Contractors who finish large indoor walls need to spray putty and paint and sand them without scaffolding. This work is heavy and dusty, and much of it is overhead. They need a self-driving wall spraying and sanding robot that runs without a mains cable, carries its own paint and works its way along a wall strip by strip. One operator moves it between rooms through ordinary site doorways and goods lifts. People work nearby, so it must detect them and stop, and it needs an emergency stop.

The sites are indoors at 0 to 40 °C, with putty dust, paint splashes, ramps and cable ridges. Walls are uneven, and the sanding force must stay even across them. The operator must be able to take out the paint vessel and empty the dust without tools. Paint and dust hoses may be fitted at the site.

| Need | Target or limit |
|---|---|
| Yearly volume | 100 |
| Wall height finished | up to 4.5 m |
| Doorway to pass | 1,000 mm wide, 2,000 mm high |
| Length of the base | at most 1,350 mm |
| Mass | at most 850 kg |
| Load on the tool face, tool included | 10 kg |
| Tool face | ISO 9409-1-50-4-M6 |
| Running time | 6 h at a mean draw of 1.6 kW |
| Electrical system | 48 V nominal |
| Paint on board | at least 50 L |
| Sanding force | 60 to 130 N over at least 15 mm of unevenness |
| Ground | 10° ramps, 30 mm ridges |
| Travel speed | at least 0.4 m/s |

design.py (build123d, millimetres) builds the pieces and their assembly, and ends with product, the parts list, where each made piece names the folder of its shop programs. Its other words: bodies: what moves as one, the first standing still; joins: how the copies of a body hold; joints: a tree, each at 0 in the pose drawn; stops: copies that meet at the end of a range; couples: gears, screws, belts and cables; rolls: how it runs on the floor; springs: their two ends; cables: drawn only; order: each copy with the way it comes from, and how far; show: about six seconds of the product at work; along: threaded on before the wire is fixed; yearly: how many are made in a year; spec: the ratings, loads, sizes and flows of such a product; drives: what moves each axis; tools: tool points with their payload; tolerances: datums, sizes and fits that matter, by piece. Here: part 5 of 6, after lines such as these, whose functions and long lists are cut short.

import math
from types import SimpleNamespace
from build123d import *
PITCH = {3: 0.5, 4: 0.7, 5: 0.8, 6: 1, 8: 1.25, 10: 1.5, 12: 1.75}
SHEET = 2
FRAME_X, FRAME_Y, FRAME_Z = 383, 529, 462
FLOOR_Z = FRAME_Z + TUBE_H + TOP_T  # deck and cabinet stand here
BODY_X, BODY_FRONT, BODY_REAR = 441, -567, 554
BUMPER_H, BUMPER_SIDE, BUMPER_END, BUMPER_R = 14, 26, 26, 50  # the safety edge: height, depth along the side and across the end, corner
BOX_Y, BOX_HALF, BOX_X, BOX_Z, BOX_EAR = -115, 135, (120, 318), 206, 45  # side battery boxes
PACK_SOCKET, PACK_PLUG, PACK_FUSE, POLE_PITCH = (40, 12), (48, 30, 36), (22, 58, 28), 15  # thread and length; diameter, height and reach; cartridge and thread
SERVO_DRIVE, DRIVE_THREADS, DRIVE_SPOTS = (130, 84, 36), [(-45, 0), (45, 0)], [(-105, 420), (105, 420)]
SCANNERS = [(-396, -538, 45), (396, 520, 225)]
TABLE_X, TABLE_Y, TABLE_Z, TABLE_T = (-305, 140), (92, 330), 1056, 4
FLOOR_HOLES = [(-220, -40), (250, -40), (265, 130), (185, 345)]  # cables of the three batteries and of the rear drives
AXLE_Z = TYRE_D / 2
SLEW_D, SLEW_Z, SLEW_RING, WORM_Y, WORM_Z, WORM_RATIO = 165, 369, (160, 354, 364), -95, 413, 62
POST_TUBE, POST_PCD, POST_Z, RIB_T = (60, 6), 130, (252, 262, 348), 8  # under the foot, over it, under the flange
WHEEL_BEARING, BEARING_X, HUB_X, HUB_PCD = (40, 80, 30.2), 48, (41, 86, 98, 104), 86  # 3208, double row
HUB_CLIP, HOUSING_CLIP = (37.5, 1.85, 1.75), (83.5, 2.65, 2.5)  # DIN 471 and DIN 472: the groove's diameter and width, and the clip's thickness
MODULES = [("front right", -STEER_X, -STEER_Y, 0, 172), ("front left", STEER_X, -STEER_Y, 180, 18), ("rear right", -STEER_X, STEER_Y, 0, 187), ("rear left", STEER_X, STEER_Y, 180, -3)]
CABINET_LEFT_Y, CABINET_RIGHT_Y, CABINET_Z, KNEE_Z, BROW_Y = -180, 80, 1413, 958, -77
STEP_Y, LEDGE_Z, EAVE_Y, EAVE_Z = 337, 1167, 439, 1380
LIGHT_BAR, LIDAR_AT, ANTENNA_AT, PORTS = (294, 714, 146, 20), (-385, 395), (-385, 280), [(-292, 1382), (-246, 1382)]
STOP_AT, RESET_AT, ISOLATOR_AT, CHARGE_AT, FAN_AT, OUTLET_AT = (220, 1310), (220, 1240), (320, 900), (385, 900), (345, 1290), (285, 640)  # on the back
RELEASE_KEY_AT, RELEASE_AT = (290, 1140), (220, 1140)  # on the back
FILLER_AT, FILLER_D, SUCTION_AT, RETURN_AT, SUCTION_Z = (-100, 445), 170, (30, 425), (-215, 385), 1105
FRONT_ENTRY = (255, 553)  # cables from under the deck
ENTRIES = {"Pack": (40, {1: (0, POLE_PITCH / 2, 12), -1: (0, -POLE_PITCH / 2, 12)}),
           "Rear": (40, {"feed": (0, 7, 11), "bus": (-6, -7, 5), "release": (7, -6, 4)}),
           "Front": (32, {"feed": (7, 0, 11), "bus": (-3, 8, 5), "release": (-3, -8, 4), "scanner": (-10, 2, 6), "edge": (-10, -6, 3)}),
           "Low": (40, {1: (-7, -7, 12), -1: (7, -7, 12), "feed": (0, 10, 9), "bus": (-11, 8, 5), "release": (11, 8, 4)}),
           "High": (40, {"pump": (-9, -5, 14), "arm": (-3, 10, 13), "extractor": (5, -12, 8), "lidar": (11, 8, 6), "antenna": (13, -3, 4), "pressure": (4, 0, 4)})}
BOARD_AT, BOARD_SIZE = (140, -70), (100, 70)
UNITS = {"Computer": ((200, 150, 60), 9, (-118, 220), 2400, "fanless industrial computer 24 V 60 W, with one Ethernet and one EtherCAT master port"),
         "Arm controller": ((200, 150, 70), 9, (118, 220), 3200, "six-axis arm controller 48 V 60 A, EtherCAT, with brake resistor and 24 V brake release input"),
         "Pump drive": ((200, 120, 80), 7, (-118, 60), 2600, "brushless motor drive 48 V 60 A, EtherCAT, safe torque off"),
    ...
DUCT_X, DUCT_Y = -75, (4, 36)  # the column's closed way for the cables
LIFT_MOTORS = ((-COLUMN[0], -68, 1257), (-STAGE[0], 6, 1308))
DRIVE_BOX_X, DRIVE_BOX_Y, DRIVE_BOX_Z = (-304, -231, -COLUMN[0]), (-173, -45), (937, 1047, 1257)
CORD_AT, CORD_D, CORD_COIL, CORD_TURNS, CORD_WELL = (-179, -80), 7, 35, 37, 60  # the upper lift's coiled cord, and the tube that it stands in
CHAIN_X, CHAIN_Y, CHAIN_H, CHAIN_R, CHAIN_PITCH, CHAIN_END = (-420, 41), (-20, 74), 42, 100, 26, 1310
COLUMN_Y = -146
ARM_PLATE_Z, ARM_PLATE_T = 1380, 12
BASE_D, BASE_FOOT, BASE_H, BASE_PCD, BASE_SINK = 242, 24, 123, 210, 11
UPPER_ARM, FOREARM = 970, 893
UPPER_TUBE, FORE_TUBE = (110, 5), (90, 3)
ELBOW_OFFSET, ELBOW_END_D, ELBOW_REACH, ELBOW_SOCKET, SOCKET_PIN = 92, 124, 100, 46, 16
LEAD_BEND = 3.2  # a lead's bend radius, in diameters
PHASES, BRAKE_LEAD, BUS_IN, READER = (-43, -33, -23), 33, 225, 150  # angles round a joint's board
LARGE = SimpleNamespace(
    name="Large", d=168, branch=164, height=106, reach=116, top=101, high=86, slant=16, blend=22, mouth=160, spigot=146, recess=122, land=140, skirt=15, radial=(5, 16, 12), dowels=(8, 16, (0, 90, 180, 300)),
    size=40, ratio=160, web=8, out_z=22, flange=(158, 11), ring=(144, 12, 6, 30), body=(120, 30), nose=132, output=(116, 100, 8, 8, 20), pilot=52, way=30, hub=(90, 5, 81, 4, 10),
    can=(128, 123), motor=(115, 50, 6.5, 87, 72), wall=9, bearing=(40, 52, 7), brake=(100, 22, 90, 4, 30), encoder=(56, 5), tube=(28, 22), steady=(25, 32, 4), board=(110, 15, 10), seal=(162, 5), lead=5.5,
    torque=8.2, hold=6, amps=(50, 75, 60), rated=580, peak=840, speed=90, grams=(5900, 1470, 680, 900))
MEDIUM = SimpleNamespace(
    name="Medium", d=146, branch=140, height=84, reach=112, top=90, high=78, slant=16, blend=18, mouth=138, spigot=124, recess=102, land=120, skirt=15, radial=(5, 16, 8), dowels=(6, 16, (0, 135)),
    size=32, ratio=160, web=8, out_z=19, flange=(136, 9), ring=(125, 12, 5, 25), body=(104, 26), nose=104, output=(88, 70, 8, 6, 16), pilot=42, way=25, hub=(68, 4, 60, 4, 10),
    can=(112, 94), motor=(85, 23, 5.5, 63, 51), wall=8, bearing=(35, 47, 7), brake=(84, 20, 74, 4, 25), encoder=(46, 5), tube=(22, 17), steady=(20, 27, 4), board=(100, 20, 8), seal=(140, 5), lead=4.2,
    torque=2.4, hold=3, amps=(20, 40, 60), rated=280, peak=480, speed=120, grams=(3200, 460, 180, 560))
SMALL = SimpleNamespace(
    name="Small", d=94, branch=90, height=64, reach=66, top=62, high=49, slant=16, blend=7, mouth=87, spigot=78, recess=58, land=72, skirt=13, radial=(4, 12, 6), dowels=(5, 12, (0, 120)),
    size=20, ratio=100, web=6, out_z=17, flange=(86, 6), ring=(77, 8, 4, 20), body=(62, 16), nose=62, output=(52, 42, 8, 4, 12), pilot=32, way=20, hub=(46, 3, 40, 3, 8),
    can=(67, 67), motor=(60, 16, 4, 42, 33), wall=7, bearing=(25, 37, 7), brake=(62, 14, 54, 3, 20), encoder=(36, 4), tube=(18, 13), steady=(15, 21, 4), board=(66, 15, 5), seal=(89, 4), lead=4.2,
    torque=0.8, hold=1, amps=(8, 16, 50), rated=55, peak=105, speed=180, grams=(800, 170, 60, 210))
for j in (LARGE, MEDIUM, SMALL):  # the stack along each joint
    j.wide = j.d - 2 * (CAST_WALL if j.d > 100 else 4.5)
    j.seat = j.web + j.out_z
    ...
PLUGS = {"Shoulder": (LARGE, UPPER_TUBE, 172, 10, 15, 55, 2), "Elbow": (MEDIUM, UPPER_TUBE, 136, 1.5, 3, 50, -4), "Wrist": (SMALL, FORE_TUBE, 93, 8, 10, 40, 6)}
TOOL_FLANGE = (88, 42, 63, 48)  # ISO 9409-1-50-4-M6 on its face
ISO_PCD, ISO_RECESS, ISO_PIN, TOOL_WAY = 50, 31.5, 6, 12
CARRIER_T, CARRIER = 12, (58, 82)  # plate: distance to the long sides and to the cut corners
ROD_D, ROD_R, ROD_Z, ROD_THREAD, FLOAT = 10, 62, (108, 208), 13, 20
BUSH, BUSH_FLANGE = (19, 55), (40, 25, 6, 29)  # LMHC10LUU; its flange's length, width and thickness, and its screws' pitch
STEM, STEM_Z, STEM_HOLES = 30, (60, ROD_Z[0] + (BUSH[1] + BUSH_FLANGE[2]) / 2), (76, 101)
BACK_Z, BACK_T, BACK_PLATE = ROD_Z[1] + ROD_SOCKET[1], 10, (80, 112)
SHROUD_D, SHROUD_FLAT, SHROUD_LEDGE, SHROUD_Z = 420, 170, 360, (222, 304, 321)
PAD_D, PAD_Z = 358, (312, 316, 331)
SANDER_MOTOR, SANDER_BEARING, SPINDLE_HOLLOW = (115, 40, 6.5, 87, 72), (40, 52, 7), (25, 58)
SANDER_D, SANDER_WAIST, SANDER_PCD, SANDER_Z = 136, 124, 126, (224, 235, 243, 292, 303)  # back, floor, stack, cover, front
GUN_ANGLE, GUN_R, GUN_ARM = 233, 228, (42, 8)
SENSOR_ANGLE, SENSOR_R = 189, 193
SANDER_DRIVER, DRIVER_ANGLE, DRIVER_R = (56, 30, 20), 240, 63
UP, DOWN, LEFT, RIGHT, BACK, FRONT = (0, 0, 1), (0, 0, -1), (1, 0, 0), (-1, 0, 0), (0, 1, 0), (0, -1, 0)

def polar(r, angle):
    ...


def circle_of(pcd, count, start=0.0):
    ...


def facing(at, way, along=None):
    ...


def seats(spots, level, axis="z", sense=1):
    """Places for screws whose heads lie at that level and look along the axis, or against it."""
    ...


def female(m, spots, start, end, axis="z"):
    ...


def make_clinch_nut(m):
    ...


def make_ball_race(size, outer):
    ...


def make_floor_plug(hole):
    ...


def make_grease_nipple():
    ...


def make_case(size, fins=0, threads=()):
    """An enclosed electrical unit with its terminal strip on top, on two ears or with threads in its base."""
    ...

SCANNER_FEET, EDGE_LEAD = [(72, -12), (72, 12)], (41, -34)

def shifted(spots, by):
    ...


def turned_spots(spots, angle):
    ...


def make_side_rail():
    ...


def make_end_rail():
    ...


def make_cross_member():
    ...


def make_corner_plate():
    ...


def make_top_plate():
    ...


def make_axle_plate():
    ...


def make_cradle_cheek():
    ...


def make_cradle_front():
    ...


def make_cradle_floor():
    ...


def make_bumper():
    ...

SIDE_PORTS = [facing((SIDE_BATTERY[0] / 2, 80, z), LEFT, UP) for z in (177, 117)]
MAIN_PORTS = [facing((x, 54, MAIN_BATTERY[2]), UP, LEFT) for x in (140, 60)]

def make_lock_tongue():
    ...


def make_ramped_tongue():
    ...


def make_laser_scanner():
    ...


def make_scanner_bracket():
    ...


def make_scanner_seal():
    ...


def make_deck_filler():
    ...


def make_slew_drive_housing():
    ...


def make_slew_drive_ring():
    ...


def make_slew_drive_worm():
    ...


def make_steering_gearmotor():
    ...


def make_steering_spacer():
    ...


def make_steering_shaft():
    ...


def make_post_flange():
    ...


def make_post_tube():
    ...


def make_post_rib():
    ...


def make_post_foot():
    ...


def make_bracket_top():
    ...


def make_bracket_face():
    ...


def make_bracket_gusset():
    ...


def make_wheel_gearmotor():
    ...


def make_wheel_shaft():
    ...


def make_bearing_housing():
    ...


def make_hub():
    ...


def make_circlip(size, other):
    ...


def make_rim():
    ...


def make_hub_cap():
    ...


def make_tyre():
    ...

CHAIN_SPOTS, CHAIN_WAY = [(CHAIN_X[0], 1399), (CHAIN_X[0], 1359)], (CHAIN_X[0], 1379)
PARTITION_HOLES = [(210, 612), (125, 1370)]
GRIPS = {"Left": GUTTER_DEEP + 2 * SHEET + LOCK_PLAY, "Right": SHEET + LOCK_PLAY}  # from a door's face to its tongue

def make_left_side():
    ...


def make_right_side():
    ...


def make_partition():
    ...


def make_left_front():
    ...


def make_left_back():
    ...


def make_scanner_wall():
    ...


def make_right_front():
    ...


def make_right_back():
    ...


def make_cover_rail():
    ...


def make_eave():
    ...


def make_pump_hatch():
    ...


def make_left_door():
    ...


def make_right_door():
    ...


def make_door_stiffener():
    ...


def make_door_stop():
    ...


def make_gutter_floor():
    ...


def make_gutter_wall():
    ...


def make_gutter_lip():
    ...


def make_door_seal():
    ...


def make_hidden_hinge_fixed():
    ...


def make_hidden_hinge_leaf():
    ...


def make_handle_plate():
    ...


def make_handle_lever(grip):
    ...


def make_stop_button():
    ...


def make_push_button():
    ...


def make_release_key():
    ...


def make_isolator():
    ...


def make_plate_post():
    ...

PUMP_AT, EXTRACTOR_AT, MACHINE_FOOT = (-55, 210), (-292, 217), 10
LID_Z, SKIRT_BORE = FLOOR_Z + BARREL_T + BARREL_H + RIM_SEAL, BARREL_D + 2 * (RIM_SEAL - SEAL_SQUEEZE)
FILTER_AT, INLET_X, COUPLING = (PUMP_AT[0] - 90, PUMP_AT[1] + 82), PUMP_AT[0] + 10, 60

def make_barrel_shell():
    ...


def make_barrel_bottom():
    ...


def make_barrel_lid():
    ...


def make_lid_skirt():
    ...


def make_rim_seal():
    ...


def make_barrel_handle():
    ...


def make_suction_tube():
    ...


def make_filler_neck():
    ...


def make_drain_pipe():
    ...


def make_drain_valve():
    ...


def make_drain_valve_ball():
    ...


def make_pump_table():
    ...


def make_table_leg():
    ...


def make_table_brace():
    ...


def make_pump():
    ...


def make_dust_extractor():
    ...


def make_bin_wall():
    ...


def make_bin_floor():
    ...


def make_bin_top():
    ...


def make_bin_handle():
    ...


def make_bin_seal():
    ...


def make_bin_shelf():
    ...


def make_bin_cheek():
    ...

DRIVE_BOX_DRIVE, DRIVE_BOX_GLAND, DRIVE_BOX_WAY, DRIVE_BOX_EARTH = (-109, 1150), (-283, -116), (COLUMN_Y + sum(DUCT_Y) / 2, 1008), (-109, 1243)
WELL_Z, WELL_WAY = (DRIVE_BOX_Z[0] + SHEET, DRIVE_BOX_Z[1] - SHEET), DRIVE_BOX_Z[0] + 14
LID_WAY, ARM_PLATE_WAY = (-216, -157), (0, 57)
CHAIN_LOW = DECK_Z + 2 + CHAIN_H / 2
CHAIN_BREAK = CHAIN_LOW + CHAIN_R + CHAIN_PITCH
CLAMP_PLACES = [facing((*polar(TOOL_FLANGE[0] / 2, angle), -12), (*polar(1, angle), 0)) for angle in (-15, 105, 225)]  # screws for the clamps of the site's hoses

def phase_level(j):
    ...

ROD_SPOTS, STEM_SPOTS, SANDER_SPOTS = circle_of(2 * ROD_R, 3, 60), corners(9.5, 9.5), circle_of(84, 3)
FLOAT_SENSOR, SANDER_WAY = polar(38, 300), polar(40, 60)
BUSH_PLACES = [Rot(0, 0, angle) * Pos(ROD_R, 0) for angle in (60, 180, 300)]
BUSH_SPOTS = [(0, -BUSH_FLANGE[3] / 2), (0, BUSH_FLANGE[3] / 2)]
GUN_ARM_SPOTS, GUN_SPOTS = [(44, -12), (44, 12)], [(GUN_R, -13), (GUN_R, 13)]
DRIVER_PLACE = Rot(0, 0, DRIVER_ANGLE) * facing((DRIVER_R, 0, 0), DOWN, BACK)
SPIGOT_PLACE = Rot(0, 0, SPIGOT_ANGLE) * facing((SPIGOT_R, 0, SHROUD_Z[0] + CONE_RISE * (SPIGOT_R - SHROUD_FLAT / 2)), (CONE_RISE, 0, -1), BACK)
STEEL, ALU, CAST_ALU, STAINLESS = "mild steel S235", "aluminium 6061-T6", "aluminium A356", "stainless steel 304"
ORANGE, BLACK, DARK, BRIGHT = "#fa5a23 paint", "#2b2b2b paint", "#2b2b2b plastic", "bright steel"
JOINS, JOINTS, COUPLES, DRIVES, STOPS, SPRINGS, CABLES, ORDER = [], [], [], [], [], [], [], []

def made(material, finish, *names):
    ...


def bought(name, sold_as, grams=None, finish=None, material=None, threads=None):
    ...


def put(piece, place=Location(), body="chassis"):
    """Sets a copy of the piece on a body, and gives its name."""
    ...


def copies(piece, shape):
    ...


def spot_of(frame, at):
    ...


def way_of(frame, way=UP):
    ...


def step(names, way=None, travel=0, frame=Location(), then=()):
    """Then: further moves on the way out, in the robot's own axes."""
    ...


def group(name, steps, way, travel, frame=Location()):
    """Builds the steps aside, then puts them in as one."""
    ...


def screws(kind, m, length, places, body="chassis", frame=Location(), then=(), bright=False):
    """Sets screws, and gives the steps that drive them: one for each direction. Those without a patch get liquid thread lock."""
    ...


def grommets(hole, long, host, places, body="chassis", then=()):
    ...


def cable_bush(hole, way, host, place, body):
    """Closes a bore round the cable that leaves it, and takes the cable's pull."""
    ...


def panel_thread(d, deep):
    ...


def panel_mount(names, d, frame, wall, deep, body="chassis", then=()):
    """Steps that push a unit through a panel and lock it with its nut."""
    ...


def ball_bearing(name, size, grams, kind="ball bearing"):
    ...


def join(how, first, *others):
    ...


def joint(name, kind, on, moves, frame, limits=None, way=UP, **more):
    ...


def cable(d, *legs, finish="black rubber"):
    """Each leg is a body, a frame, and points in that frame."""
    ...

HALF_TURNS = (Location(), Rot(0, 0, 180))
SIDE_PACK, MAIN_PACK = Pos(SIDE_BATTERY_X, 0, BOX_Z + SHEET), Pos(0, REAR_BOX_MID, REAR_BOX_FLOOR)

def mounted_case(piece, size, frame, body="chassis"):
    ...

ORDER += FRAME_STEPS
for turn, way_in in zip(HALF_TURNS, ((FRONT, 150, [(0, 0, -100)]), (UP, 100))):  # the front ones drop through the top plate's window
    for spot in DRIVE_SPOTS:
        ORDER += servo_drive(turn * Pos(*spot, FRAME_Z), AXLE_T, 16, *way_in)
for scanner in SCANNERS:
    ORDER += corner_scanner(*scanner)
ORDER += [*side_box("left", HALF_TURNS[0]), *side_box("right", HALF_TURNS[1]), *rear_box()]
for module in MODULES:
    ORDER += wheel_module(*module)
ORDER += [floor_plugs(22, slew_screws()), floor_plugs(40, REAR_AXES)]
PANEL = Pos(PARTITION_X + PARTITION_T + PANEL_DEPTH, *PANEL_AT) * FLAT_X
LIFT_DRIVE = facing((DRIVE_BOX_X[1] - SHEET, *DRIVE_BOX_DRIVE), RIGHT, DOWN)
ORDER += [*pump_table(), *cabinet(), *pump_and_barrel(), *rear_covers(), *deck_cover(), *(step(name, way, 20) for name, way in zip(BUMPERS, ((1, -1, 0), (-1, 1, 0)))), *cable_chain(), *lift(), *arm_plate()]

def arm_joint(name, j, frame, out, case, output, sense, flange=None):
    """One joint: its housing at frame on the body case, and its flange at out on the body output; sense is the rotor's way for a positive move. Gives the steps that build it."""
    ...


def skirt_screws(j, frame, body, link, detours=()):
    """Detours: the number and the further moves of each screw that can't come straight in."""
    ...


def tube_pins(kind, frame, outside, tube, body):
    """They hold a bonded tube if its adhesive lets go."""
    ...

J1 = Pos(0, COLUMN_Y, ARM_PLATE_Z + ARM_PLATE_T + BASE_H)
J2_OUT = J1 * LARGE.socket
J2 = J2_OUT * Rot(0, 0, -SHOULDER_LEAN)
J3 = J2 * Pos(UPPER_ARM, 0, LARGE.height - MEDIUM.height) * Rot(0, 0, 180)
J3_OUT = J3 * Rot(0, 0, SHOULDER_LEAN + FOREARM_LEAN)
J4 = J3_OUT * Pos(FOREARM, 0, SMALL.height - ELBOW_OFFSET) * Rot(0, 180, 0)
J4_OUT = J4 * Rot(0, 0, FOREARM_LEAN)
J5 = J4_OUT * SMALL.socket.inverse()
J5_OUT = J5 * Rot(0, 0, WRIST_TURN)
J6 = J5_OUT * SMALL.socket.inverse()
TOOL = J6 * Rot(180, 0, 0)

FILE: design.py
ARM_JOINTS = [("J1", LARGE, J1, J1, "shoulder", "ram", 1), ("J2", LARGE, J2, J2_OUT, "upper arm", "shoulder", -1), ("J3", MEDIUM, J3, J3_OUT, "upper arm", "forearm", -1),
              ("J4", SMALL, J4, J4_OUT, "forearm", "wrist 1", -1), ("J5", SMALL, J5, J5_OUT, "wrist 1", "wrist 2", -1), ("J6", SMALL, J6, J6, "wrist 2", "flange", 1, "Tool flange")]
BUILT = {row[0]: arm_joint(*row) for row in ARM_JOINTS}
arm_base, elbow = put("Arm base", J1, "ram"), put("Elbow", J3_OUT, "forearm")
plugs = [put("Shoulder plug", J2 * LARGE.socket, "upper arm"), put("Elbow plug", J3 * MEDIUM.socket, "upper arm"), put("Wrist plug", J4 * SMALL.socket, "forearm")]
upper_tube = put("Upper arm tube", J2 * LARGE.socket * Pos(0, 0, PLUGS["Shoulder"][4]), "upper arm")
fore_tube = put("Forearm tube", J4 * SMALL.socket * Pos(0, 0, PLUGS["Wrist"][4]), "forearm")
join("glue", upper_tube, *plugs[:2])
join("glue", fore_tube, plugs[2], elbow)
ENDS = {kind: frame * PLUGS[kind][0].socket * Pos(0, 0, PLUGS[kind][4] + PLUGS[kind][5] / 2) for kind, frame in (("Shoulder", J2), ("Elbow", J3), ("Wrist", J4))}
UPPER_PINS = [s for kind in ("Shoulder", "Elbow") for s in tube_pins(kind, ENDS[kind], UPPER_TUBE[0], upper_tube, "upper arm")]
FORE_PINS = [*tube_pins("Wrist", ENDS["Wrist"], FORE_TUBE[0], fore_tube, "forearm"), *tube_pins("Socket", J3_OUT * Pos(ELBOW_REACH - SOCKET_PIN, 0, -ELBOW_OFFSET), ELBOW_END_D, elbow, "forearm")]
ARM_STEPS = [
    *BUILT["J1"], cable_bush(LARGE.tube[1], 13, "Large cable tube-1", J1 * facing((0, 0, 0), DOWN), "ram"),
    *group("J2", BUILT["J2"], UP, 30, J2), *skirt_screws(LARGE, J2_OUT, "shoulder", "Large joint housing-1"),
    *group("upper arm tube", [step(upper_tube), step(plugs[0], DOWN, 70, J2 * LARGE.socket), step(plugs[1], UP, 70, J2 * LARGE.socket), *UPPER_PINS], UP, 30, J2 * LARGE.socket),
    *skirt_screws(LARGE, J2 * LARGE.socket, "upper arm", "Large joint housing-2"),
    *group("J3", BUILT["J3"], UP, 30, J2 * LARGE.socket), *skirt_screws(MEDIUM, J3 * MEDIUM.socket, "upper arm", "Medium joint housing-1"),
    *group("forearm", [step(fore_tube), step(elbow, UP, 70, J4 * SMALL.socket), step(plugs[2], DOWN, 60, J4 * SMALL.socket), *FORE_PINS], DOWN, 30, J3), *skirt_screws(MEDIUM, J3_OUT, "forearm", elbow),
    *group("J4", BUILT["J4"], DOWN, 30, J4 * SMALL.socket), *skirt_screws(SMALL, J4 * SMALL.socket, "forearm", "Small joint housing-1"),
    *group("J5", BUILT["J5"], DOWN, 30, J4), *skirt_screws(SMALL, J4_OUT, "wrist 1", "Small joint housing-2"),
    *group("J6", BUILT["J6"], DOWN, 30, J5), *skirt_screws(SMALL, J5_OUT, "wrist 2", "Small joint housing-3")]

made(ALU, BLACK, "Tool adapter", "Tool stem", "Carrier plate", "Head back plate", "Gun arm")
made("aluminium 5052-H32", "#262626 paint", "Shroud")
made(ALU, "#262626 paint", "Dust spigot")
made(ALU, "aluminium", "Sander housing", "Sander cover", "Backing plate")
made("aluminium 7075-T6", "aluminium", "Sander spindle")
made("stainless spring steel 301", BRIGHT, "Head spring")
bought("Guide rod", "hardened and ground shoulder screw 10 x 100, M8", 74, BRIGHT, "alloy steel", [{"male": True, "d": 8, "pitch": PITCH[8], "from": [0, 0, ROD_Z[1]], "to": [0, 0, ROD_Z[1] + ROD_THREAD]}])
made("alloy steel 42CrMo4", "blackened steel", "Rod socket")
bought("Stop sleeve", "spacer sleeve 10.2 x 13 x 10, stainless steel", 4, BRIGHT, STAINLESS)
SANDER = "frameless torque motor 115 x 40, bore 72, 6.7 N m, 48 V, 1200 rpm winding, Hall sensors"  # stack and winding to order
GUN = "automatic airless spray gun 25 MPa, 24 V needle valve"
bought("Sander stator", SANDER, 1350, "copper", "laminated silicon steel, copper")
bought("Sander rotor", SANDER, 560, "nickel", "steel ring with neodymium magnets")
bought("Ball bush", "linear ball bush 10 x 19 x 55, long, sealed, with centre flange, 588 N", 85, BRIGHT, "bearing steel")
bought("Sanding pad", "self-adhesive foam-backed abrasive disc 358, 120 grit", 160, "#555553 plastic", "foam")
bought("Brush ring", "strip brush ring 416, black nylon bristles 11 long", 60, "#262626 plastic", "PA6")
for name in ("Wall sensor", "Float sensor"):
    bought(name, "ultrasonic distance sensor M12, 20 to 200 mm, 24 V", 15, "nickel", "brass", panel_thread(12, 26))
bought("Sander driver", "sealed brushless servo driver 48 V 25 A, 60 A peak, EtherCAT, safe torque off, two sensor inputs and valve output", 70, BLACK, "aluminium")
bought("Spray gun", GUN, 180, BLACK, "aluminium", female(5, GUN_SPOTS, 0, -10))
bought("Gun valve", GUN, 90, BRIGHT, "stainless steel")
bought("Flange pin", "ISO2338 6x16")
ball_bearing("Sander bearing", SANDER_BEARING, 34)

def sanding_head():
    def at(z, spot=(0, 0)):
        return TOOL * Pos(*spot, z)

    front, gun_frame = STEM_Z[1] + CARRIER_T, at(STEM_Z[1] + CARRIER_T) * Rot(0, 0, GUN_ANGLE)
    adapter, stem, carrier = put("Tool adapter", TOOL, "flange"), put("Tool stem", TOOL * Rot(0, 0, 45), "flange"), put("Carrier plate", at(STEM_Z[1]), "flange")
    pin = put("Flange pin", at(TOOL_FLANGE[3] - 7, (ISO_PCD / 2, 0)), "flange")
    bushes = [put("Ball bush", at(ROD_Z[0]) * place, "flange") for place in BUSH_PLACES]
    sleeves = [put("Stop sleeve", at(ROD_Z[0] + BUSH[1] + FLOAT, spot), "head") for spot in ROD_SPOTS]
    sockets = [put("Rod socket", at(ROD_Z[1], spot), "head") for spot in ROD_SPOTS]
    gauge = at(front, FLOAT_SENSOR)  # reads the float's travel, and so the pad's force
    rods = [put("Guide rod", at(0, spot), "head") for spot in ROD_SPOTS]
    springs = [put("Head spring", at(ROD_Z[0] + BUSH[1], spot), "flange") for spot in ROD_SPOTS]
    arm, gun, valve = (put(piece, gun_frame, "flange") for piece in ("Gun arm", "Spray gun", "Gun valve"))
    back, shroud, housing, cover = put("Head back plate", at(BACK_Z), "head"), *(put(piece, TOOL, "head") for piece in ("Shroud", "Sander housing", "Sander cover"))
    spigot, brush = put("Dust spigot", TOOL * SPIGOT_PLACE, "head"), put("Brush ring", TOOL, "head")
    eye = at(SHROUD_Z[1] + SHEET, polar(SENSOR_R, SENSOR_ANGLE)) * Rot(0, 0, SENSOR_ANGLE + 30)
    stator, rotor, spindle = put("Sander stator", at(SANDER_Z[2]), "head"), put("Sander rotor", at(SANDER_Z[2]), "pad"), put("Sander spindle", TOOL, "pad")
    races = [[put(f"Sander bearing {ring} ring", at(z), body) for ring, body in (("inner", "pad"), ("outer", "head"))] for z in (SANDER_Z[1] - 7.5, SANDER_Z[3])]
    backing, pad = put("Backing plate", at(PAD_Z[0]), "pad"), put("Sanding pad", at(PAD_Z[1]), "pad")
    join("press", pin, "Tool flange-1")
    join("press", spindle, races[0][0], races[1][0])
    join("glue", housing, stator, races[0][1])
    join("glue", cover, races[1][1])
    join("glue", rotor, spindle)
    join("glue", pad, backing)
    for pair in zip(rods, sockets):
        join("glue", *pair)
    join("weld", spigot, shroud)
    join("glue", brush, shroud)
    joint("float", "slide", "flange", "head", at(front), (0, FLOAT), DOWN)
    joint("pad", "hinge", "head", "pad", at(PAD_Z[0]))
    STOPS.extend([{"joint": "float", "at": 0, "between": [rods[0], bushes[0]]}, {"joint": "float", "at": FLOAT, "between": [sleeves[0], bushes[0]]}])
    SPRINGS.extend({"copy": name, "from": ["flange", spot_of(TOOL, (*spot, ROD_Z[0] + BUSH[1]))], "to": ["head", spot_of(TOOL, (*spot, ROD_Z[1]))]} for name, spot in zip(springs, ROD_SPOTS))
    DRIVES.append({"joint": "pad", "by": [stator, rotor], "rated": 6.7, "peak": 18, "speed": 7200, "brake": False})
    motor = [step(spindle), step(rotor, UP, 90, TOOL), step(races[0], DOWN, 20, TOOL), step(races[1], UP, 40, TOOL),
             *group("sander stator and housing", [step(housing), step(stator, UP, 70, TOOL)], DOWN, 90, TOOL), step(cover, UP, 40, TOOL), *screws("Cap", 4, 12, seats(circle_of(SANDER_PCD, 4, 45), SANDER_Z[3] + 5), "head", TOOL)]
    mount = [step(stem), step(adapter, DOWN, 20, TOOL), *screws("Cap", 5, 16, seats(turned_spots(STEM_SPOTS, 45), TOOL_FLANGE[3] + 5.5, sense=-1), "flange", TOOL)]
    dish = [step(shroud), step(spigot, UP, 10, TOOL * SPIGOT_PLACE), step(brush, UP, 20, TOOL), *panel_mount(put("Wall sensor", eye, "head"), 12, eye, SHEET, 26, "head")]
    return [cable_bush(TOOL_WAY, 9, "Tool flange-1", at(TOOL_FLANGE[3] - 6), "flange"), *screws("Button", 5, 8, CLAMP_PLACES, "flange", J6, bright=True),
            step(pin, UP, 20, TOOL), *group("tool mount", mount, UP, 20, TOOL), *screws("Cap", 6, 20, seats(circle_of(ISO_PCD, 4, 45), STEM_Z[0]), "flange", TOOL),
            *group("carrier", [step(carrier), step(bushes, DOWN, 40, TOOL), *screws("Cap", 4, 16, [place * seat for place in BUSH_PLACES for seat in seats(BUSH_SPOTS, STEM_Z[1] - BUSH_FLANGE[2], sense=-1)], "flange", TOOL),
                               *panel_mount(put("Float sensor", gauge, "flange"), 12, gauge, CARRIER_T, 26, "flange"), step(arm, UP, 20, TOOL), *screws("Cap", 5, 20, seats(GUN_ARM_SPOTS, GUN_ARM[1]), "flange", gun_frame),
                               step([gun, valve], DOWN, 20, TOOL), *screws("Button", 5, 16, seats(GUN_SPOTS, GUN_ARM[1]), "flange", gun_frame)], UP, 20, TOOL),
            *screws("Cap", 5, 20, seats(turned_spots(STEM_SPOTS, 45), front), "flange", TOOL), cable_bush(12, 9, carrier, at(front), "flange"), step(springs, UP, 70, TOOL), step(sleeves, UP, 40, TOOL), step(sockets, UP, 20, TOOL),
            *group("back plate", [step(back), *mounted_case("Sander driver", SANDER_DRIVER, at(BACK_Z) * DRIVER_PLACE, "head")], UP, 20, TOOL),
            *(step(name, DOWN, 115, TOOL, [way_of(TOOL, (4 * x, 4 * y, 0))]) for name, (x, y) in zip(rods, ROD_SPOTS)),
            *group("shroud", dish, UP, 20, TOOL), *group("sander motor", motor, UP, 130, TOOL), *screws("Cap", 5, 20, seats(SANDER_SPOTS, BACK_Z, sense=-1), "head", TOOL),
            grommets(12, 20, back, [TOOL * facing((*SANDER_WAY, BACK_Z), DOWN)], "head"), step(backing, UP, 40, TOOL), *screws("Countersunk", 5, 12, seats(circle_of(26, 3), PAD_Z[1] - 0.1), "pad", TOOL), step(pad, UP, 40, TOOL)]


ARM_STEPS += sanding_head()

# ---------------------------------------------------------------- cables

WORLD, RED, BUS = Location(), "red rubber", "green rubber"
LOW_WAY, HIGH_WAY = PARTITION_HOLES
UNDER_DECK = FLOOR_Z + 18


def terminal(name, along=0, out=90, copy=0):
    """The way from a unit's terminal strip straight out from the electrical plate."""
    if name == "Stop board":
        x, y, high = BOARD_AT[0] + along, BOARD_AT[1] - 22, 27
    else:
        (_, wide, high), _, at, *_ = UNITS[name]
        x, y = at[0] + along + 100 * copy, at[1] - wide / 2 + 10
    return [spot_of(PANEL, (x, y, z)) for z in (high, (high + out) / 2, out)]


def bus_port(k, out):
    return terminal("Bus junction", 13 * k - 40, out)


def wire(d, *points, finish="black rubber"):
    cable(d, ("chassis", WORLD, *points), finish=finish)


def link(d, start, end, finish="black rubber"):
    """From one terminal to another, in a bow clear of the units."""
    a, b = start[-1], end[-1]
    wire(d, *start[:-1], *([max(a[0], b[0]) + 2 * d, a[1] + (b[1] - a[1]) * t, a[2] + (b[2] - a[2]) * t] for t in (0.2, 0.8)), *end[-2::-1], finish=finish)


def low_way(which):
    """From the electrical bay through the partition, past the barrel and out under the deck."""
    dy, dz, _ = ENTRIES["Low"][1][which]
    y, z = LOW_WAY[0] + dy, LOW_WAY[1] + dz
    return [*((x, y, z) for x in (235, 175, 150, 125, 80)), (0, 150 + dy, UNDER_DECK + 25 + dz), (-150, 122 + dy, UNDER_DECK + 12 + dz), (-210 - 2 * dy, 95, UNDER_DECK), (-220 - 2 * dy, 50, UNDER_DECK)]


def high_way(which):
    dy, dz, _ = ENTRIES["High"][1][which]
    y, z = HIGH_WAY[0] + dy, HIGH_WAY[1] + dz
    return [(270, y + 30, z - 50), *((x, y, z) for x in (215, 175, 150, 125, 60))]


def front_way(which):
    dx, dz, _ = ENTRIES["Front"][1][which]
    x, z = FRONT_ENTRY[0] + dx, FRONT_ENTRY[1] + dz
    return [(x + 55, -40, z + 85), (x + 5, -115, z + 8), *((x, CABINET_LEFT_Y + dy, z) for dy in (25, 3, -20)), (x + dx, -260, UNDER_DECK)]


def floor_way(hole, kind, which, below):
    """Up through a seal in the electrical bay's floor."""
    dx, dy, _ = ENTRIES[kind][1][which]
    return [(FLOOR_HOLES[hole][0] + dx, FLOOR_HOLES[hole][1] + dy, FLOOR_Z + dz) for dz in (-below, -8, 2, 25)]


def plug_lead(frame, pole):
    return [spot_of(frame, (PACK_PLUG[2] + out, pole * POLE_PITCH / 2, PACK_PLUG[1] - 8)) for out in (0, 6)]


def side_lead(turn, pole):
    """From a side pack's plug up and over the pack, where the plug is laid while the pack is drawn."""
    frame, r = Pos(0, BOX_Y) * turn * SIDE_PACK * SIDE_PORTS[0], 3 * ENTRIES["Pack"][1][pole][2]
    return [*plug_lead(frame, pole), *(spot_of(frame, (PACK_PLUG[2] + 6 + u, pole * POLE_PITCH / 2, PACK_PLUG[1] - 8 - r + v)) for u, v in (polar(r, angle) for angle in (60, 30, 0)))]


def power_cables():
    (x0, y0), (x1, y1), (x2, y2), _ = FLOOR_HOLES
    for pole, finish, unit in ((1, RED, "Main fuse"), (-1, "black rubber", "Busbar block")):
        ends, side = [terminal(unit, 14 * k - 28, 100 + 14 * k)[::-1] for k in range(3)], pole * POLE_PITCH / 2
        wire(12, *side_lead(HALF_TURNS[0], pole), (x1 + 12, y1 + 2 - side, FRAME_Z + 12), *floor_way(1, "Pack", -pole, 28), (x1 + 55, ends[0][0][1], 700), *ends[0][1:], finish=finish)
        wire(12, *plug_lead(MAIN_PACK * MAIN_PORTS[0], pole), (x2 - 50, y2 + 55 + side, FRAME_Z), (x2 - 10, y2 + 14 + side, FRAME_Z + 12), *floor_way(2, "Pack", pole, 28), (x2 + 55, ends[1][0][1], 700), *ends[1][1:], finish=finish)
        wire(12, *side_lead(HALF_TURNS[1], pole), (x0 - 25 + side, y0 - 125 + side, FRAME_Z + 2), (x0 + 8 * pole, y0 - 60, FRAME_Z + 6), (x0 + 9 * pole, y0 - 12, FLOOR_Z - 40), (x0 + 9 * pole, y0 - 2, FLOOR_Z - 8), (x0 + 9 * pole, y0 + 4, FLOOR_Z + 10),
             (x0 + 12 * pole, y0 + 35, UNDER_DECK + 4), *low_way(pole)[::-1], (x2 + 70, ends[2][0][1], 700), *ends[2][1:], finish=finish)
    isolator, socket, back = (ISOLATOR_AT[0], BODY_REAR - 45, ISOLATOR_AT[1]), (CHARGE_AT[0], BODY_REAR - 30, CHARGE_AT[1]), 430
    wire(14, *terminal("Main fuse", 28, 150), (345, 250, 840), (isolator[0] + 7, back, isolator[2]), (isolator[0] + 7, *isolator[1:]), finish=RED)
    wire(14, (isolator[0] - 7, *isolator[1:]), (isolator[0] - 7, back, isolator[2] - 10), (320, 260, 800), *terminal("Contactor", -14, 125)[::-1], finish=RED)
    link(14, terminal("Contactor", 14, 110), terminal("Contactor", -14, 110, 1), RED)
    link(14, terminal("Contactor", 14, 110, 1), terminal("Busbar block", 14, 110), RED)
    wire(9, (socket[0] - 10, *socket[1:]), (socket[0] - 10, back, socket[2]), (360, 400, 760), *terminal("Charge contactor", -12, 130)[::-1], finish=RED)
    link(9, terminal("Charge contactor", 12, 120), terminal("Branch fuses", 24, 120), RED)
    link(9, terminal("Branch fuses", 10, 170), terminal("Contactor", -6, 170), RED)
    wire(9, (socket[0] + 10, *socket[1:]), (socket[0] + 10, back, socket[2] - 20), *terminal("Busbar block", 36, 170)[::-1])
    wire(4, (*socket[:2], socket[2] + 13), (socket[0], back, socket[2] + 15), (370, 100, 900), *terminal("Safety controller", -14, 160)[::-1])  # the pilot
    link(4, terminal("Safety controller", -20, 110), terminal("Charge contactor", 0, 110))
    link(5, terminal("Contactor", -20), terminal("Branch fuses", -22), RED)
    link(5, terminal("Branch fuses", -8, 100), terminal("Supply diodes", -20, 100), RED)
    link(5, terminal("Charge contactor", -12, 100), terminal("Supply diodes", 0, 100), RED)  # from the socket's side
    link(5, terminal("Supply diodes", 20, 100), terminal("Converter", -50, 100), RED)
    for d, start, unit in ((5, 20, "Converter"), (14, 24, "Arm controller"), (14, 28, "Pump drive"), (9, 32, "Extractor drive")):
        link(d, terminal("Busbar block", start, 90 + 4 * d), terminal(unit, -40, 90 + 4 * d))
    link(8, terminal("Converter", 0), terminal("Control fuses", -44))
    for k, (unit, along) in enumerate((("Computer", -36), ("Safety controller", -36), ("Network switch", -36), ("Stop board", -36), ("Stop receiver", -12), ("Bus junction", -54), ("Release module", -38))):
        link(5, terminal("Control fuses", 11 * k - 33), terminal(unit, along))
    for k, (unit, along) in enumerate((("Computer", 20), ("Safety controller", -8), ("Arm controller", 0), ("Pump drive", 0), ("Extractor drive", 0))):  # the master, then four of the seven branches
        link(5, bus_port(k, 100), terminal(unit, along, 100), BUS)
    for start, end in ((("Computer", 0), ("Network switch", 0)), (("Safety controller", 0), ("Stop board", -16)), (("Safety controller", 6), ("Stop board", 20)),
                       (("Safety controller", -28), ("Stop receiver", 8)), (("Release module", -26), ("Arm controller", 40))):
        link(5, terminal(*start, 100), terminal(*end, 100))
    for k in range(2):  # coils and mirror contacts
        link(5, terminal("Stop board", 8 + 5 * k, 95), terminal("Contactor", 0, 95, k))
    for k, unit in enumerate(("Arm controller", "Pump drive", "Extractor drive")):  # safe torque off
        link(4, terminal("Stop board", 31 + 5 * k, 105), terminal(unit, 20, 105))


def sensor_cables():
    for d, (x, z), along in ((6, STOP_AT, 44), (4, RESET_AT, 47)):
        wire(d, (x, BODY_REAR - 47, z), (x + 25, 480, z - 5), (305, 400, z - 130), (340, 100, 960), *terminal("Safety controller", along, 145)[::-1])
    for d, (x, z), along in ((6, RELEASE_KEY_AT, 26), (4, RELEASE_AT, 38)):
        wire(d, (x, BODY_REAR - 47, z), (x + 15, 480, z - 5), (320, 400, z - 110), *terminal("Release module", along, 150)[::-1])
    wire(4, (FAN_AT[0] - 57, BODY_REAR - SHEET - 25, FAN_AT[1] - 40), (300, 480, 1220), *terminal("Control fuses", 44, 120)[::-1])
    wire(4, (LIGHT_BAR[0], CABINET_LEFT_Y, LIGHT_BAR[1]), (LIGHT_BAR[0], CABINET_LEFT_Y + 40, LIGHT_BAR[1] + 4), *terminal("Safety controller", 14, 120)[::-1])
    eave = (CABINET_Z + EAVE_Z) / 2
    wire(6, (*LIDAR_AT, CABINET_Z), (LIDAR_AT[0], LIDAR_AT[1] - 2, eave + 8), (LIDAR_AT[0] + 25, LIDAR_AT[1] - 40, eave), (-250, 300, eave - 4), *high_way("lidar")[::-1], *terminal("Network switch", 16, 125)[::-1])
    wire(4, (*ANTENNA_AT, CABINET_Z - 12), (ANTENNA_AT[0] + 12, ANTENNA_AT[1], CABINET_Z - 32), (-250, 280, eave - 10), *high_way("antenna")[::-1], *terminal("Network switch", 30, 115)[::-1])
    front, rear = (Pos(x, y) * Rot(0, 0, angle) for x, y, angle in SCANNERS)
    edge = [(5, -83, FLOOR_Z - BUMPER_H), (12, -75, 508), (27, -60, 507), (39, -43, 508), (*EDGE_LEAD, 518), (*EDGE_LEAD, 526), (*EDGE_LEAD, 533), (52, -38, 543), (80, -44, 542)]
    for k, (d, which, lead) in enumerate(((6, "scanner", [(20, -20, 545), (45, -32, 547), (80, -38, 548)]), (3, "edge", edge))):
        wire(d, *(spot_of(front, at) for at in lead), (-200, -340, UNDER_DECK), (100, -320, UNDER_DECK), *front_way(which)[::-1], *terminal("Safety controller", 22 + 6 * k, 120)[::-1])
        wire(d, *(spot_of(rear, at) for at in lead), (340, 400, 640), (355, 100, 820), *terminal("Safety controller", 34 + 6 * k, 135)[::-1])


def process_cables():
    (x, y), (u, v), top = PUMP_AT, FILTER_AT, TABLE_Z + 282
    wire(14, *terminal("Pump drive", 50, 130), *high_way("pump"), (x + 75, y - 70, top + 30), (x + 60, y - 30, top + 22), (x + 58, y - 15, top))
    wire(8, *terminal("Extractor drive", 30, 150), (335, 110, 1000), *high_way("extractor"), (-150, 190, top + 35), (EXTRACTOR_AT[0] + 75, EXTRACTOR_AT[1] + 24, top + 2), (EXTRACTOR_AT[0] + 50, EXTRACTOR_AT[1] + 24, top))
    wire(4, *terminal("Pump drive", 75, 120), *high_way("pressure"), (10, 200, top + 28), (-20, 285, top - 20), (u + 60, v + 5, TABLE_Z + 150), (u + 28, v, TABLE_Z + 140))  # pressure sensor
    wire(12, (u - 27, v, TABLE_Z + 140), (u - 52, v - 3, TABLE_Z + 160), (u - 62, v - 25, TABLE_Z + 215), (u - 63, y - 20, top - 10), (PORTS[1][0] + 14, 140, PORTS[1][1] - 10), (PORTS[1][0], 112, PORTS[1][1]),
         (PORTS[1][0], CABINET_RIGHT_Y + 12, PORTS[1][1]), finish="blue rubber")  # paint hose
    wire(12, (u - 14, v + 23, TABLE_Z + 60), (u - 35, v + 52, TABLE_Z + 58), (RETURN_AT[0] + 8, RETURN_AT[1] - 11, TABLE_Z + 38), (*RETURN_AT, LID_Z + 22), (*RETURN_AT, LID_Z - 15), finish="blue rubber")  # from the relief and prime valves back into the barrel
    r = SUCTION_AT[0] - INLET_X
    bend = [(INLET_X + a, y + r + b, SUCTION_Z) for a, b in (polar(r, angle) for angle in (270, 300, 330, 360))]
    wire(24, *bend, (SUCTION_AT[0], SUCTION_AT[1] - COUPLING, SUCTION_Z), finish="grey rubber")  # suction hose
    (x, z), y = PORTS[0], EXTRACTOR_AT[1] - 50
    wire(32, (x, CABINET_RIGHT_Y + 12, z), (x, y - 55, z - 2), (x, y - 18, z - 18), (x, y - 2, z - 50), (x, y, TABLE_Z + 258), finish="grey rubber")  # dust hose


def wheel_cables():
    drive_x, level = DRIVE_SPOTS[1][0], FRAME_Z + SERVO_DRIVE[2] + 10

    def plug_at(x, y, along):
        """The plugs are angled, since the top plate is close."""
        return x + along, math.copysign(DRIVE_SPOTS[0][1] - 32, y), FRAME_Z + SERVO_DRIVE[2] + 2

    def rear_way(which, along):
        way, (x1, y1, _) = floor_way(3, "Rear", which, 20)[::-1], plug_at(drive_x, 1, along)
        x, y, _ = way[0]
        return [(x + 90, y - 20, 640), (x + 18, y - 4, FLOOR_Z + 62), *way, (x - 14, y + 6, level - 14), ((x + x1) / 2 - 4, (y + y1) / 2 - 2, level - 5), (x1 + 8, y1 - 7, level - 2), plug_at(drive_x, 1, along)]

    wire(11, *terminal("Busbar block", 40, 110), *rear_way("feed", 20))
    wire(11, *terminal("Busbar block", 44, 190), (365, 150, 680), *front_way("feed"), (215, -375, UNDER_DECK), (165, -394, FLOOR_Z - 6), plug_at(drive_x, -1, 20))
    wire(5, *bus_port(5, 140), *rear_way("bus", 9), finish=BUS)
    wire(5, *bus_port(6, 150), (335, 100, 700), *front_way("bus"), (195, -358, UNDER_DECK), (150, -381, FLOOR_Z), plug_at(drive_x, -1, 9), finish=BUS)
    wire(4, *terminal("Release module", -14, 135), *rear_way("release", 30))
    wire(4, *terminal("Release module", -2, 145), (325, 90, 700), *front_way("release"), (205, -366, UNDER_DECK - 8), (165, -382, FLOOR_Z - 2), plug_at(drive_x, -1, 30))
    for end in (-1, 1):  # from the left drive on to the right one
        wire(9, plug_at(drive_x, end, 0), (70, end * 372, level - 4), (0, end * 362, level - 4), (-70, end * 372, level - 4), plug_at(-drive_x, end, 0))
        wire(5, plug_at(drive_x, end, -9), (60, end * 380, level), (0, end * 376, level), (-60, end * 380, level), plug_at(-drive_x, end, 9), finish=BUS)
        wire(4, plug_at(drive_x, end, -15), (60, end * 386, level + 5), (0, end * 383, level + 5), (-60, end * 386, level + 5), plug_at(-drive_x, end, 15))
    for corner, x, y, worm_turn, heading in MODULES:
        side, fixed, leg = math.copysign(1, x), Pos(x, y) * Rot(0, 0, worm_turn), Pos(x, y) * Rot(0, 0, heading)
        for d, along, plug, dy in ((7, 22, 281, -5), (5, 40, 316, 5)):  # steering motor and its encoder
            wire(d, plug_at(side * drive_x, y, -side * along), (side * 50, y + dy - math.copysign(28, y), level), (side * 22, y + dy - math.copysign(10, y), level - 6), (side * 6, y + dy, FRAME_Z + 15), (side * 6, y + dy, FRAME_Z - 14),
                 *(spot_of(fixed, at) for at in ((plug - 12, -35, WORM_Z + 22), (plug, WORM_Y + 25, WORM_Z + 33), (plug, WORM_Y + 10, WORM_Z + 33))))
        for d, along, plug, dy in ((9, 38, -182, -5), (6, 52, -226, 5)):  # wheel motor with its brake, and its encoder
            run = [(-60, dy, AXLE_Z + 60), (plug + 45, 2 * dy, AXLE_Z + 60), (plug + 6, dy, AXLE_Z + 52)] if x < 0 else [(-60, dy, AXLE_Z + 60), (-100, dy - 40, AXLE_Z + 56), (-140, -54, AXLE_Z + 32), (plug + 20, -48, AXLE_Z + 22), (plug + 8, -47, AXLE_Z + 14)]
            cable(d, ("chassis", WORLD, plug_at(side * drive_x, y, side * along), (x - side * 70, y - math.copysign(30, y), level), (x - side * 25, y - math.copysign(10, y), level - 4)), ("chassis", fixed, (0, dy, FRAME_Z + 12), (0, dy, FRAME_Z - 25)),
                  (f"{corner} steering", leg, (0, dy, POST_Z[1] + 10), (-2, dy, POST_Z[0] - 20), *run))


def lift_cables():
    def strip_at(along):
        return [spot_of(LIFT_DRIVE, (along, 10 - SERVO_DRIVE[1] / 2, SERVO_DRIVE[2] + rise)) for rise in (0, 14)]

    (way, z), duct, low, lid = DRIVE_BOX_WAY, DUCT_X - 10, FLOOR_Z + 25, DRIVE_BOX_Z[1]
    x, y, _ = strip_at(0)[1]
    for d, start, which, dy, out, along in ((9, terminal("Busbar block", -40, 120), "feed", -2.5, 0, 15), (5, bus_port(7, 160), "bus", 4.5, 0, 0), (4, terminal("Release module", 10, 160), "release", 2.8, 4.6, -12)):
        at, up, z0, z1 = way + dy, duct + out, low - out, z + out
        wire(d, *start, *low_way(which)[:-2], (-186 + d, 95, UNDER_DECK + 6 - out), (-176 + d, 40, UNDER_DECK + 4 - out), (-160, at + 25, z0 - 4), (-118, at, z0 - 4), (-98, at, z0), (up - 1, at, low + 14), (up, at, low + 40), (up, at, low + 80), (up, at, low + 120),
             (up, at, z - 120), (up, at, z - 80), (up, at, z - 40), (up - 1, at, z - 14), (-98, at, z1), (-118, at, z1 + 4), (-200, at, z1 + 6), (x + 15, y - 22 + 2 * dy, lid + out), (x - 4, y - 20 + 2 * dy, DRIVE_BOX_DRIVE[1] - 50), *strip_at(along)[::-1],
             finish=BUS if which == "bus" else "black rubber")
    (x1, y1), (_, motor_y, motor_z) = LID_WAY, LIFT_MOTORS[0]
    socket = (x1 + 2, COLUMN_Y + motor_y + 36)
    wire(8, *strip_at(35), (x - 2, y - 35, lid + 20), (x + 20, y1 + 15, lid - 35), (x1 - 16, y1 + 3, lid - 38), (x1, y1, lid - 12), (x1, y1, lid + 8), (x1, y1 - 12, lid + 55), (*socket, motor_z - 125), (*socket, motor_z - 102))
    # 4 m of cord, which all stretches as the stage rises
    coil = [(*shifted([polar(CORD_COIL / 2, 225 + 45 * k)], CORD_AT)[0], WELL_WAY + k * CORD_D / 8) for k in range(8 * CORD_TURNS + 1)]
    mouth = CORD_AT[0] - CORD_WELL / 2
    cable(CORD_D, ("chassis", WORLD, *strip_at(52), (x - 4, y - 4, lid), (x + 15, CORD_AT[1], WELL_WAY + 22), (mouth - 20, CORD_AT[1], WELL_WAY), (mouth - 2, CORD_AT[1], WELL_WAY), (mouth + 8, CORD_AT[1], WELL_WAY), *coil),
          ("stage", WORLD, (CORD_AT[0], COLUMN_Y + LIFT_MOTORS[1][1] + 42, LIFT_MOTORS[1][2] - 92)))


LEADS = ((-1, RED), (0, "grey rubber"), (1, "black rubber"))  # plus; bus, safe torque off and brake release; minus


def bundled(d, k):
    """Where lead k lies among three that touch."""
    return polar(d / math.sqrt(3), 180 - 120 * k)


def through_tube(j, d, k):
    """From a board's socket over the guide and down the cable tube."""
    (u, v), r, crest = bundled(d, k), LEAD_BEND * d, j.board_z + 2.4 + d / 2
    bend = [(u + r + x, v + (k * d - v) * share, crest - r + z) for share, (x, z) in ((0.9, polar(r, 90)), (0.55, polar(r, 120)), (0.15, polar(r, 150)), (0, polar(r, 180)))]
    points = [(0.41 * j.board[0] - 4, k * d, crest - 0.5), *bend, (u, v, crest - 2 * r), (u, v, j.stack)]
    return [spot_of(Rot(0, 0, BUS_IN), at) for at in points]


def at_mouth(d, k):
    return [(*bundled(d, k), z) for z in (20, 0)]


def through_branch(j, d, k):
    """From the socket in a board's rim down past brake and motor, and round into the branch."""
    r, clear, top = LEAD_BEND * d, max(j.can[1] / 2, j.rim) + d / 2 + 1, j.board_z - 4
    ease = [(j.rim + (clear - j.rim) * (1 - math.cos(math.pi * t)) / 2, top + (j.back - top) * t) for t in (0, 0.25, 0.5, 0.75, 1)]
    bend = [(clear + r + x, j.height + r + z) for x, z in (polar(r, angle) for angle in (180, 210, 240, 270))]
    return [(x, k * d, z) for x, z in ease + bend]


def joint_leads(j, frame, body):
    """The motor's phases, the brake's pair and the encoders' lead."""
    d, level, top, socket = j.motor[2] - 2, phase_level(j), j.back + j.brake[1], j.board_z - 4
    r = LEAD_BEND * d
    out = j.can[1] / 2 - 3 + r
    bend = [(out - r + x, level + r + z) for x, z in (polar(r, angle) for angle in (270, 300, 330, 360))]
    ease = [(out + (j.rim - out) * (1 - math.cos(math.pi * t)) / 2, level + r + (socket - level - r) * t) for t in (0.25, 0.5, 0.75, 1)]
    for angle in PHASES:
        cable(d, (body, frame, *((*polar(x, angle), z) for x, z in [(j.motor[0] / 2 - 3, level), *bend, *ease])), finish="orange rubber")
    cable(2, (body, frame, *((*polar(x, BRAKE_LEAD), z) for x, z in ((j.brake[0] / 2, top - 7), (max(j.rim, j.brake[0] / 2 + 3), top - 2), (j.rim + 1, top + 5), (j.rim, socket)))))
    cable(2, (body, frame, *((*polar(x, READER), z) for x, z in ((j.encoder[0] / 2 + 2.8, top + 5), (j.rim - 5, top + 5.5), (j.rim - 1, socket - 3), (j.rim, socket)))), finish="grey rubber")

def arm_cables():
    (x0, x1), y, low = CHAIN_X, sum(CHAIN_Y) / 2, CHAIN_LOW + CHAIN_R
    loop = [(x + u, y, low + v) for x, angles in ((x0 + CHAIN_R, (180, 210, 240, 270)), (x1 - CHAIN_R, (270, 300, 330, 360))) for u, v in (polar(CHAIN_R, angle) for angle in angles)]
    cable(13, ("chassis", WORLD, *terminal("Arm controller", 60, 120), *high_way("arm"), (-150, 165, 1386), (-292, 195, 1386), (-390, 160, 1382), (x0, 105, CHAIN_WAY[1]), (x0, 68, CHAIN_WAY[1]), (x0, y + 4, 1345), (x0, y, 1280), (x0, y, low + 100), *loop),
          ("ram", WORLD, (x1, y, CHAIN_BREAK + 60), (x1, y, CHAIN_END - 60), (x1, y - 3, CHAIN_END + 5), (x1 - 8, y - 45, CHAIN_END + 42), (8, COLUMN_Y + 85, ARM_PLATE_Z - 24), (0, COLUMN_Y + 58, ARM_PLATE_Z - 6), (0, COLUMN_Y + 55, ARM_PLATE_Z + 20)),
          ("ram", J1, (0, 8, -45), (0, 0, -15), (0, 0, 4)))
    big, small = LARGE.lead, SMALL.lead
    for k, finish in LEADS:  # in the arm the cores run without a sheath, so that each bends and twists by itself
        cable(big, ("ram", J1, (*bundled(big, k), 4), at_mouth(big, k)[0]), ("shoulder", J1, *through_tube(LARGE, big, k)[::-1]), finish=finish)
        cable(big, ("shoulder", J1, *through_branch(LARGE, big, k)), ("shoulder", J2_OUT, *at_mouth(big, k)[::-1]), ("upper arm", J2, *through_tube(LARGE, big, k)[::-1]), finish=finish)
        cable(big, ("upper arm", J2, *through_branch(LARGE, big, k), *((x, k * big, LARGE.height) for x in (150, UPPER_ARM / 2, UPPER_ARM - 150))), ("upper arm", J3, *through_branch(MEDIUM, big, -k)[::-1]), finish=finish)
        elbow_way = [(x, k * small, z) for x, z in ((4, -35), (30, -75), (80, -ELBOW_OFFSET), (FOREARM / 2, -ELBOW_OFFSET), (FOREARM - 100, -ELBOW_OFFSET))]
        cable(small, ("upper arm", J3, *through_tube(MEDIUM, small, k)), ("forearm", J3_OUT, *at_mouth(small, k), *elbow_way), ("forearm", J4, *through_branch(SMALL, small, k)[::-1]), finish=finish)
        for on, frame, moves, out, following in (("forearm", J4, "wrist 1", J4_OUT, J5), ("wrist 1", J5, "wrist 2", J5_OUT, J6)):
            cable(small, (on, frame, *through_tube(SMALL, small, k)), (moves, out, *at_mouth(small, k)), (moves, following, *through_branch(SMALL, small, k)[::-1]), finish=finish)
        cable(small, ("wrist 2", J6, *through_tube(SMALL, small, k)), ("flange", J6, *at_mouth(small, k), (*bundled(small, k), 10 - TOOL_FLANGE[3])), finish=finish)
    driver, plate, high = TOOL * Rot(0, 0, DRIVER_ANGLE), BACK_Z, BACK_Z - SANDER_DRIVER[2]
    strip_r, front = DRIVER_R - SANDER_DRIVER[1] / 2 + 10, STEM_Z[1] + CARRIER_T
    cable(9, ("flange", TOOL, (0, 0, TOOL_FLANGE[3] - 10), (0, 0, STEM_Z[1] - 20), (0, 0, front + 4)), ("head", driver, (5, 3, high - 18), (22, 8, high - 2), (strip_r - 10, 12, high + 8)))
    cable(3, ("head", driver, (strip_r + 5, 20, high + 3), (74, 34, high - 8)), ("flange", TOOL * Rot(0, 0, 300), (78, -42, front), (66, -44, STEM_Z[1] - 14), (48, -22, front - 42), (39, -4, front - 37), (38, 0, front - 26)))  # the float sensor
    cable(7, ("head", driver, (strip_r - 6, -2, high + 3), (25, -4, high + 3), (0, -6, high + 2)),
          ("head", TOOL, (*polar(24, 60), plate - 19), (*polar(37, 60), plate - 13), (*SANDER_WAY, plate - 4), (*SANDER_WAY, plate + 3), (*SANDER_WAY, plate + 10), (*SANDER_WAY, SANDER_Z[1] - 3), (*polar(46, 60), SANDER_Z[1] + 2)))  # the sander's motor
    cable(3, ("head", driver, (strip_r + 6, -16, high + 3), (85, -22, high + 4)), ("head", TOOL * Rot(0, 0, SENSOR_ANGLE), (105, 45, plate + 18), (170, 10, SHROUD_Z[1] - 44), (SENSOR_R - 3, 0, SHROUD_Z[1] - 36), (SENSOR_R, 0, SHROUD_Z[1] - 24)))  # the wall sensor
    cable(3, ("head", driver, (strip_r + 6, 14, high + 3), (80, 24, high - 2)), ("flange", TOOL * Rot(0, 0, GUN_ANGLE), (105, 30, STEM_Z[1] + 16), (125, 17, STEM_Z[1] + 6), (170, 14, STEM_Z[1] + 6), (GUN_R - 12, 12, STEM_Z[1] + 4)))  # the gun's valve
    for _, j, frame, _, case, *_ in ARM_JOINTS:
        joint_leads(j, frame, case)


for harness in (power_cables, sensor_cables, process_cables, wheel_cables, lift_cables, arm_cables):
    harness()
ORDER += [step(arm_base, UP, 20), *screws("Cap", 12, 25, seats(circle_of(BASE_PCD, 4, 45), BASE_FOOT - BASE_H - BASE_SINK), "ram", J1), *group("arm", ARM_STEPS, UP, 40),
          *skirt_screws(LARGE, J1, "ram", arm_base, [(9, [(0, -20, 0), (-250, 0, 0)]), (11, [(20, 0, 0), (0, 250, 0)])])]  # J1 is jogged round to clear the driver's way to these two

if __name__ == "__main__":
    assembly = Compound(children=[
        *copies("Top plate", make_top_plate()),  # Top plate
        *copies("Side rail", make_side_rail()),  # Side rail
        *copies("End rail", make_end_rail()),  # End rail
        *copies("Cross member", make_cross_member()),  # Cross member
        *copies("Corner plate", make_corner_plate()),  # Corner plate
        *copies("Axle plate", make_axle_plate()),  # Axle plate
        *copies("Cradle cheek", make_cradle_cheek()),  # Cradle cheek
        *copies("Cradle front", make_cradle_front()),  # Cradle front
        *copies("Cradle floor", make_cradle_floor()),  # Cradle floor
        *copies("Bin shelf", make_bin_shelf()),  # Bin shelf
        *copies("Bin cheek", make_bin_cheek()),  # Bin cheek
        *copies("Bumper", make_bumper()),  # Bumper
        *copies("Servo drive", make_case(SERVO_DRIVE, 6, DRIVE_THREADS)),  # Servo drive
        *copies("Scanner bracket", make_scanner_bracket()),  # Scanner bracket
        *copies("Laser scanner", make_laser_scanner()),  # Laser scanner
        *copies("Scanner seal", make_scanner_seal()),  # Scanner seal
        *copies("Slew drive housing", make_slew_drive_housing()),  # Slew drive housing
        *copies("Slew drive ring", make_slew_drive_ring()),  # Slew drive ring
        *copies("Slew drive worm", make_slew_drive_worm()),  # Slew drive worm
        *copies("Steering gearmotor", make_steering_gearmotor()),  # Steering gearmotor
        *copies("Steering shaft", make_steering_shaft()),  # Steering shaft
        *copies("Steering spacer", make_steering_spacer()),  # Steering spacer
        *copies("Grease nipple", make_grease_nipple()),  # Grease nipple
        *copies("Post flange", make_post_flange()),  # Post flange
        *copies("Post tube", make_post_tube()),  # Post tube
        *copies("Post foot", make_post_foot()),  # Post foot
        *copies("Post rib", make_post_rib()),  # Post rib
        *copies("Bracket top", make_bracket_top()),  # Bracket top
        *copies("Bracket face", make_bracket_face()),  # Bracket face
        *copies("Bracket gusset", make_bracket_gusset()),  # Bracket gusset
        *copies("Wheel gearmotor", make_wheel_gearmotor()),  # Wheel gearmotor
        *copies("Wheel shaft", make_wheel_shaft()),  # Wheel shaft
        *copies("Bearing housing", make_bearing_housing()),  # Bearing housing
        *copies("Hub", make_hub()),  # Hub
        *copies("Rim", make_rim()),  # Rim
        *copies("Wheel bearing inner ring", make_ball_race(WHEEL_BEARING, False)),  # Wheel bearing inner ring
        *copies("Wheel bearing outer ring", make_ball_race(WHEEL_BEARING, True)),  # Wheel bearing outer ring
        *copies("Circlip", make_circlip(HUB_CLIP, 48)),  # Circlip
        *copies("Housing circlip", make_circlip(HOUSING_CLIP, 71)),  # Housing circlip
        *copies("Hub cap", make_hub_cap()),  # Hub cap
        *copies("Tyre", make_tyre()),  # Tyre
        *copies("Floor plug 22", make_floor_plug(22)),  # Floor plug 22
        *copies("Floor plug 40", make_floor_plug(40)),  # Floor plug 40
        *copies("Barrel bottom", make_barrel_bottom()),  # Barrel bottom
        *copies("Barrel shell", make_barrel_shell()),  # Barrel shell
        *copies("Barrel lid", make_barrel_lid()),  # Barrel lid
        *copies("Lid skirt", make_lid_skirt()),  # Lid skirt
        *copies("Rim seal", make_rim_seal()),  # Rim seal
        *copies("Barrel handle", make_barrel_handle()),  # Barrel handle
        *copies("Suction tube", make_suction_tube()),  # Suction tube
        *copies("Filler neck", make_filler_neck()),  # Filler neck
        *copies("Drain pipe", make_drain_pipe()),  # Drain pipe
        *copies("Drain valve", make_drain_valve()),  # Drain valve
        *copies("Drain valve ball", make_drain_valve_ball()),  # Drain valve ball
        *copies("Pump table", make_pump_table()),  # Pump table
        *copies("Table leg", make_table_leg()),  # Table leg
        *copies("Table brace", make_table_brace()),  # Table brace
        *copies("Clinch nut", make_clinch_nut(6)),  # Clinch nut
        *copies("Filter nut", make_clinch_nut(4)),  # Filter nut
        *copies("Pump", make_pump()),  # Pump
        *copies("Dust extractor", make_dust_extractor()),  # Dust extractor
        *copies("Bin wall", make_bin_wall()),  # Bin wall
        *copies("Bin floor", make_bin_floor()),  # Bin floor
        *copies("Bin top", make_bin_top()),  # Bin top
        *copies("Bin handle", make_bin_handle()),  # Bin handle
        *copies("Bin seal", make_bin_seal()),  # Bin seal
        *copies("Left side", make_left_side()),  # Left side
        *copies("Right side", make_right_side()),  # Right side
        *copies("Partition", make_partition()),  # Partition
        *copies("Left front", make_left_front()),  # Left front
        *copies("Right front", make_right_front()),  # Right front
        *copies("Left back", make_left_back()),  # Left back
        *copies("Right back", make_right_back()),  # Right back
        *copies("Eave", make_eave()),  # Eave
        *copies("Pump hatch", make_pump_hatch()),  # Pump hatch
        *copies("Cover rail", make_cover_rail()),  # Cover rail
        *copies("Scanner wall", make_scanner_wall()),  # Scanner wall
        *copies("Left door", make_left_door()),  # Left door
        *copies("Door seal", make_door_seal()),  # Door seal
        *copies("Gutter floor", make_gutter_floor()),  # Gutter floor
        *copies("Gutter wall", make_gutter_wall()),  # Gutter wall
        *copies("Gutter lip", make_gutter_lip()),  # Gutter lip
        *copies("Hidden hinge fixed", make_hidden_hinge_fixed()),  # Hidden hinge fixed
        *copies("Hidden hinge leaf", make_hidden_hinge_leaf()),  # Hidden hinge leaf
        *copies("Door stiffener", make_door_stiffener()),  # Door stiffener
        *copies("Door stop", make_door_stop()),  # Door stop
        *copies("Handle plate", make_handle_plate()),  # Handle plate
        *copies("Handle lever", make_handle_lever(GRIPS["Right"])),  # Handle lever
        *copies("Long handle lever", make_handle_lever(GRIPS["Left"])),  # Long handle lever
        *copies("Lock tongue", make_lock_tongue()),  # Lock tongue
        *copies("Ramped tongue", make_ramped_tongue()),  # Ramped tongue
        *copies("Right door", make_right_door()),  # Right door
        *copies("Plate post", make_plate_post()),  # Plate post
        *copies("Deck filler", make_deck_filler()),  # Deck filler
        *copies("Stop button", make_stop_button()),  # Stop button
        *copies("Reset button", make_push_button()),  # Reset button
        *copies("Release key", make_release_key()),  # Release key
        *copies("Release button", make_push_button()),  # Release button
        *copies("Isolator", make_isolator()),  # Isolator
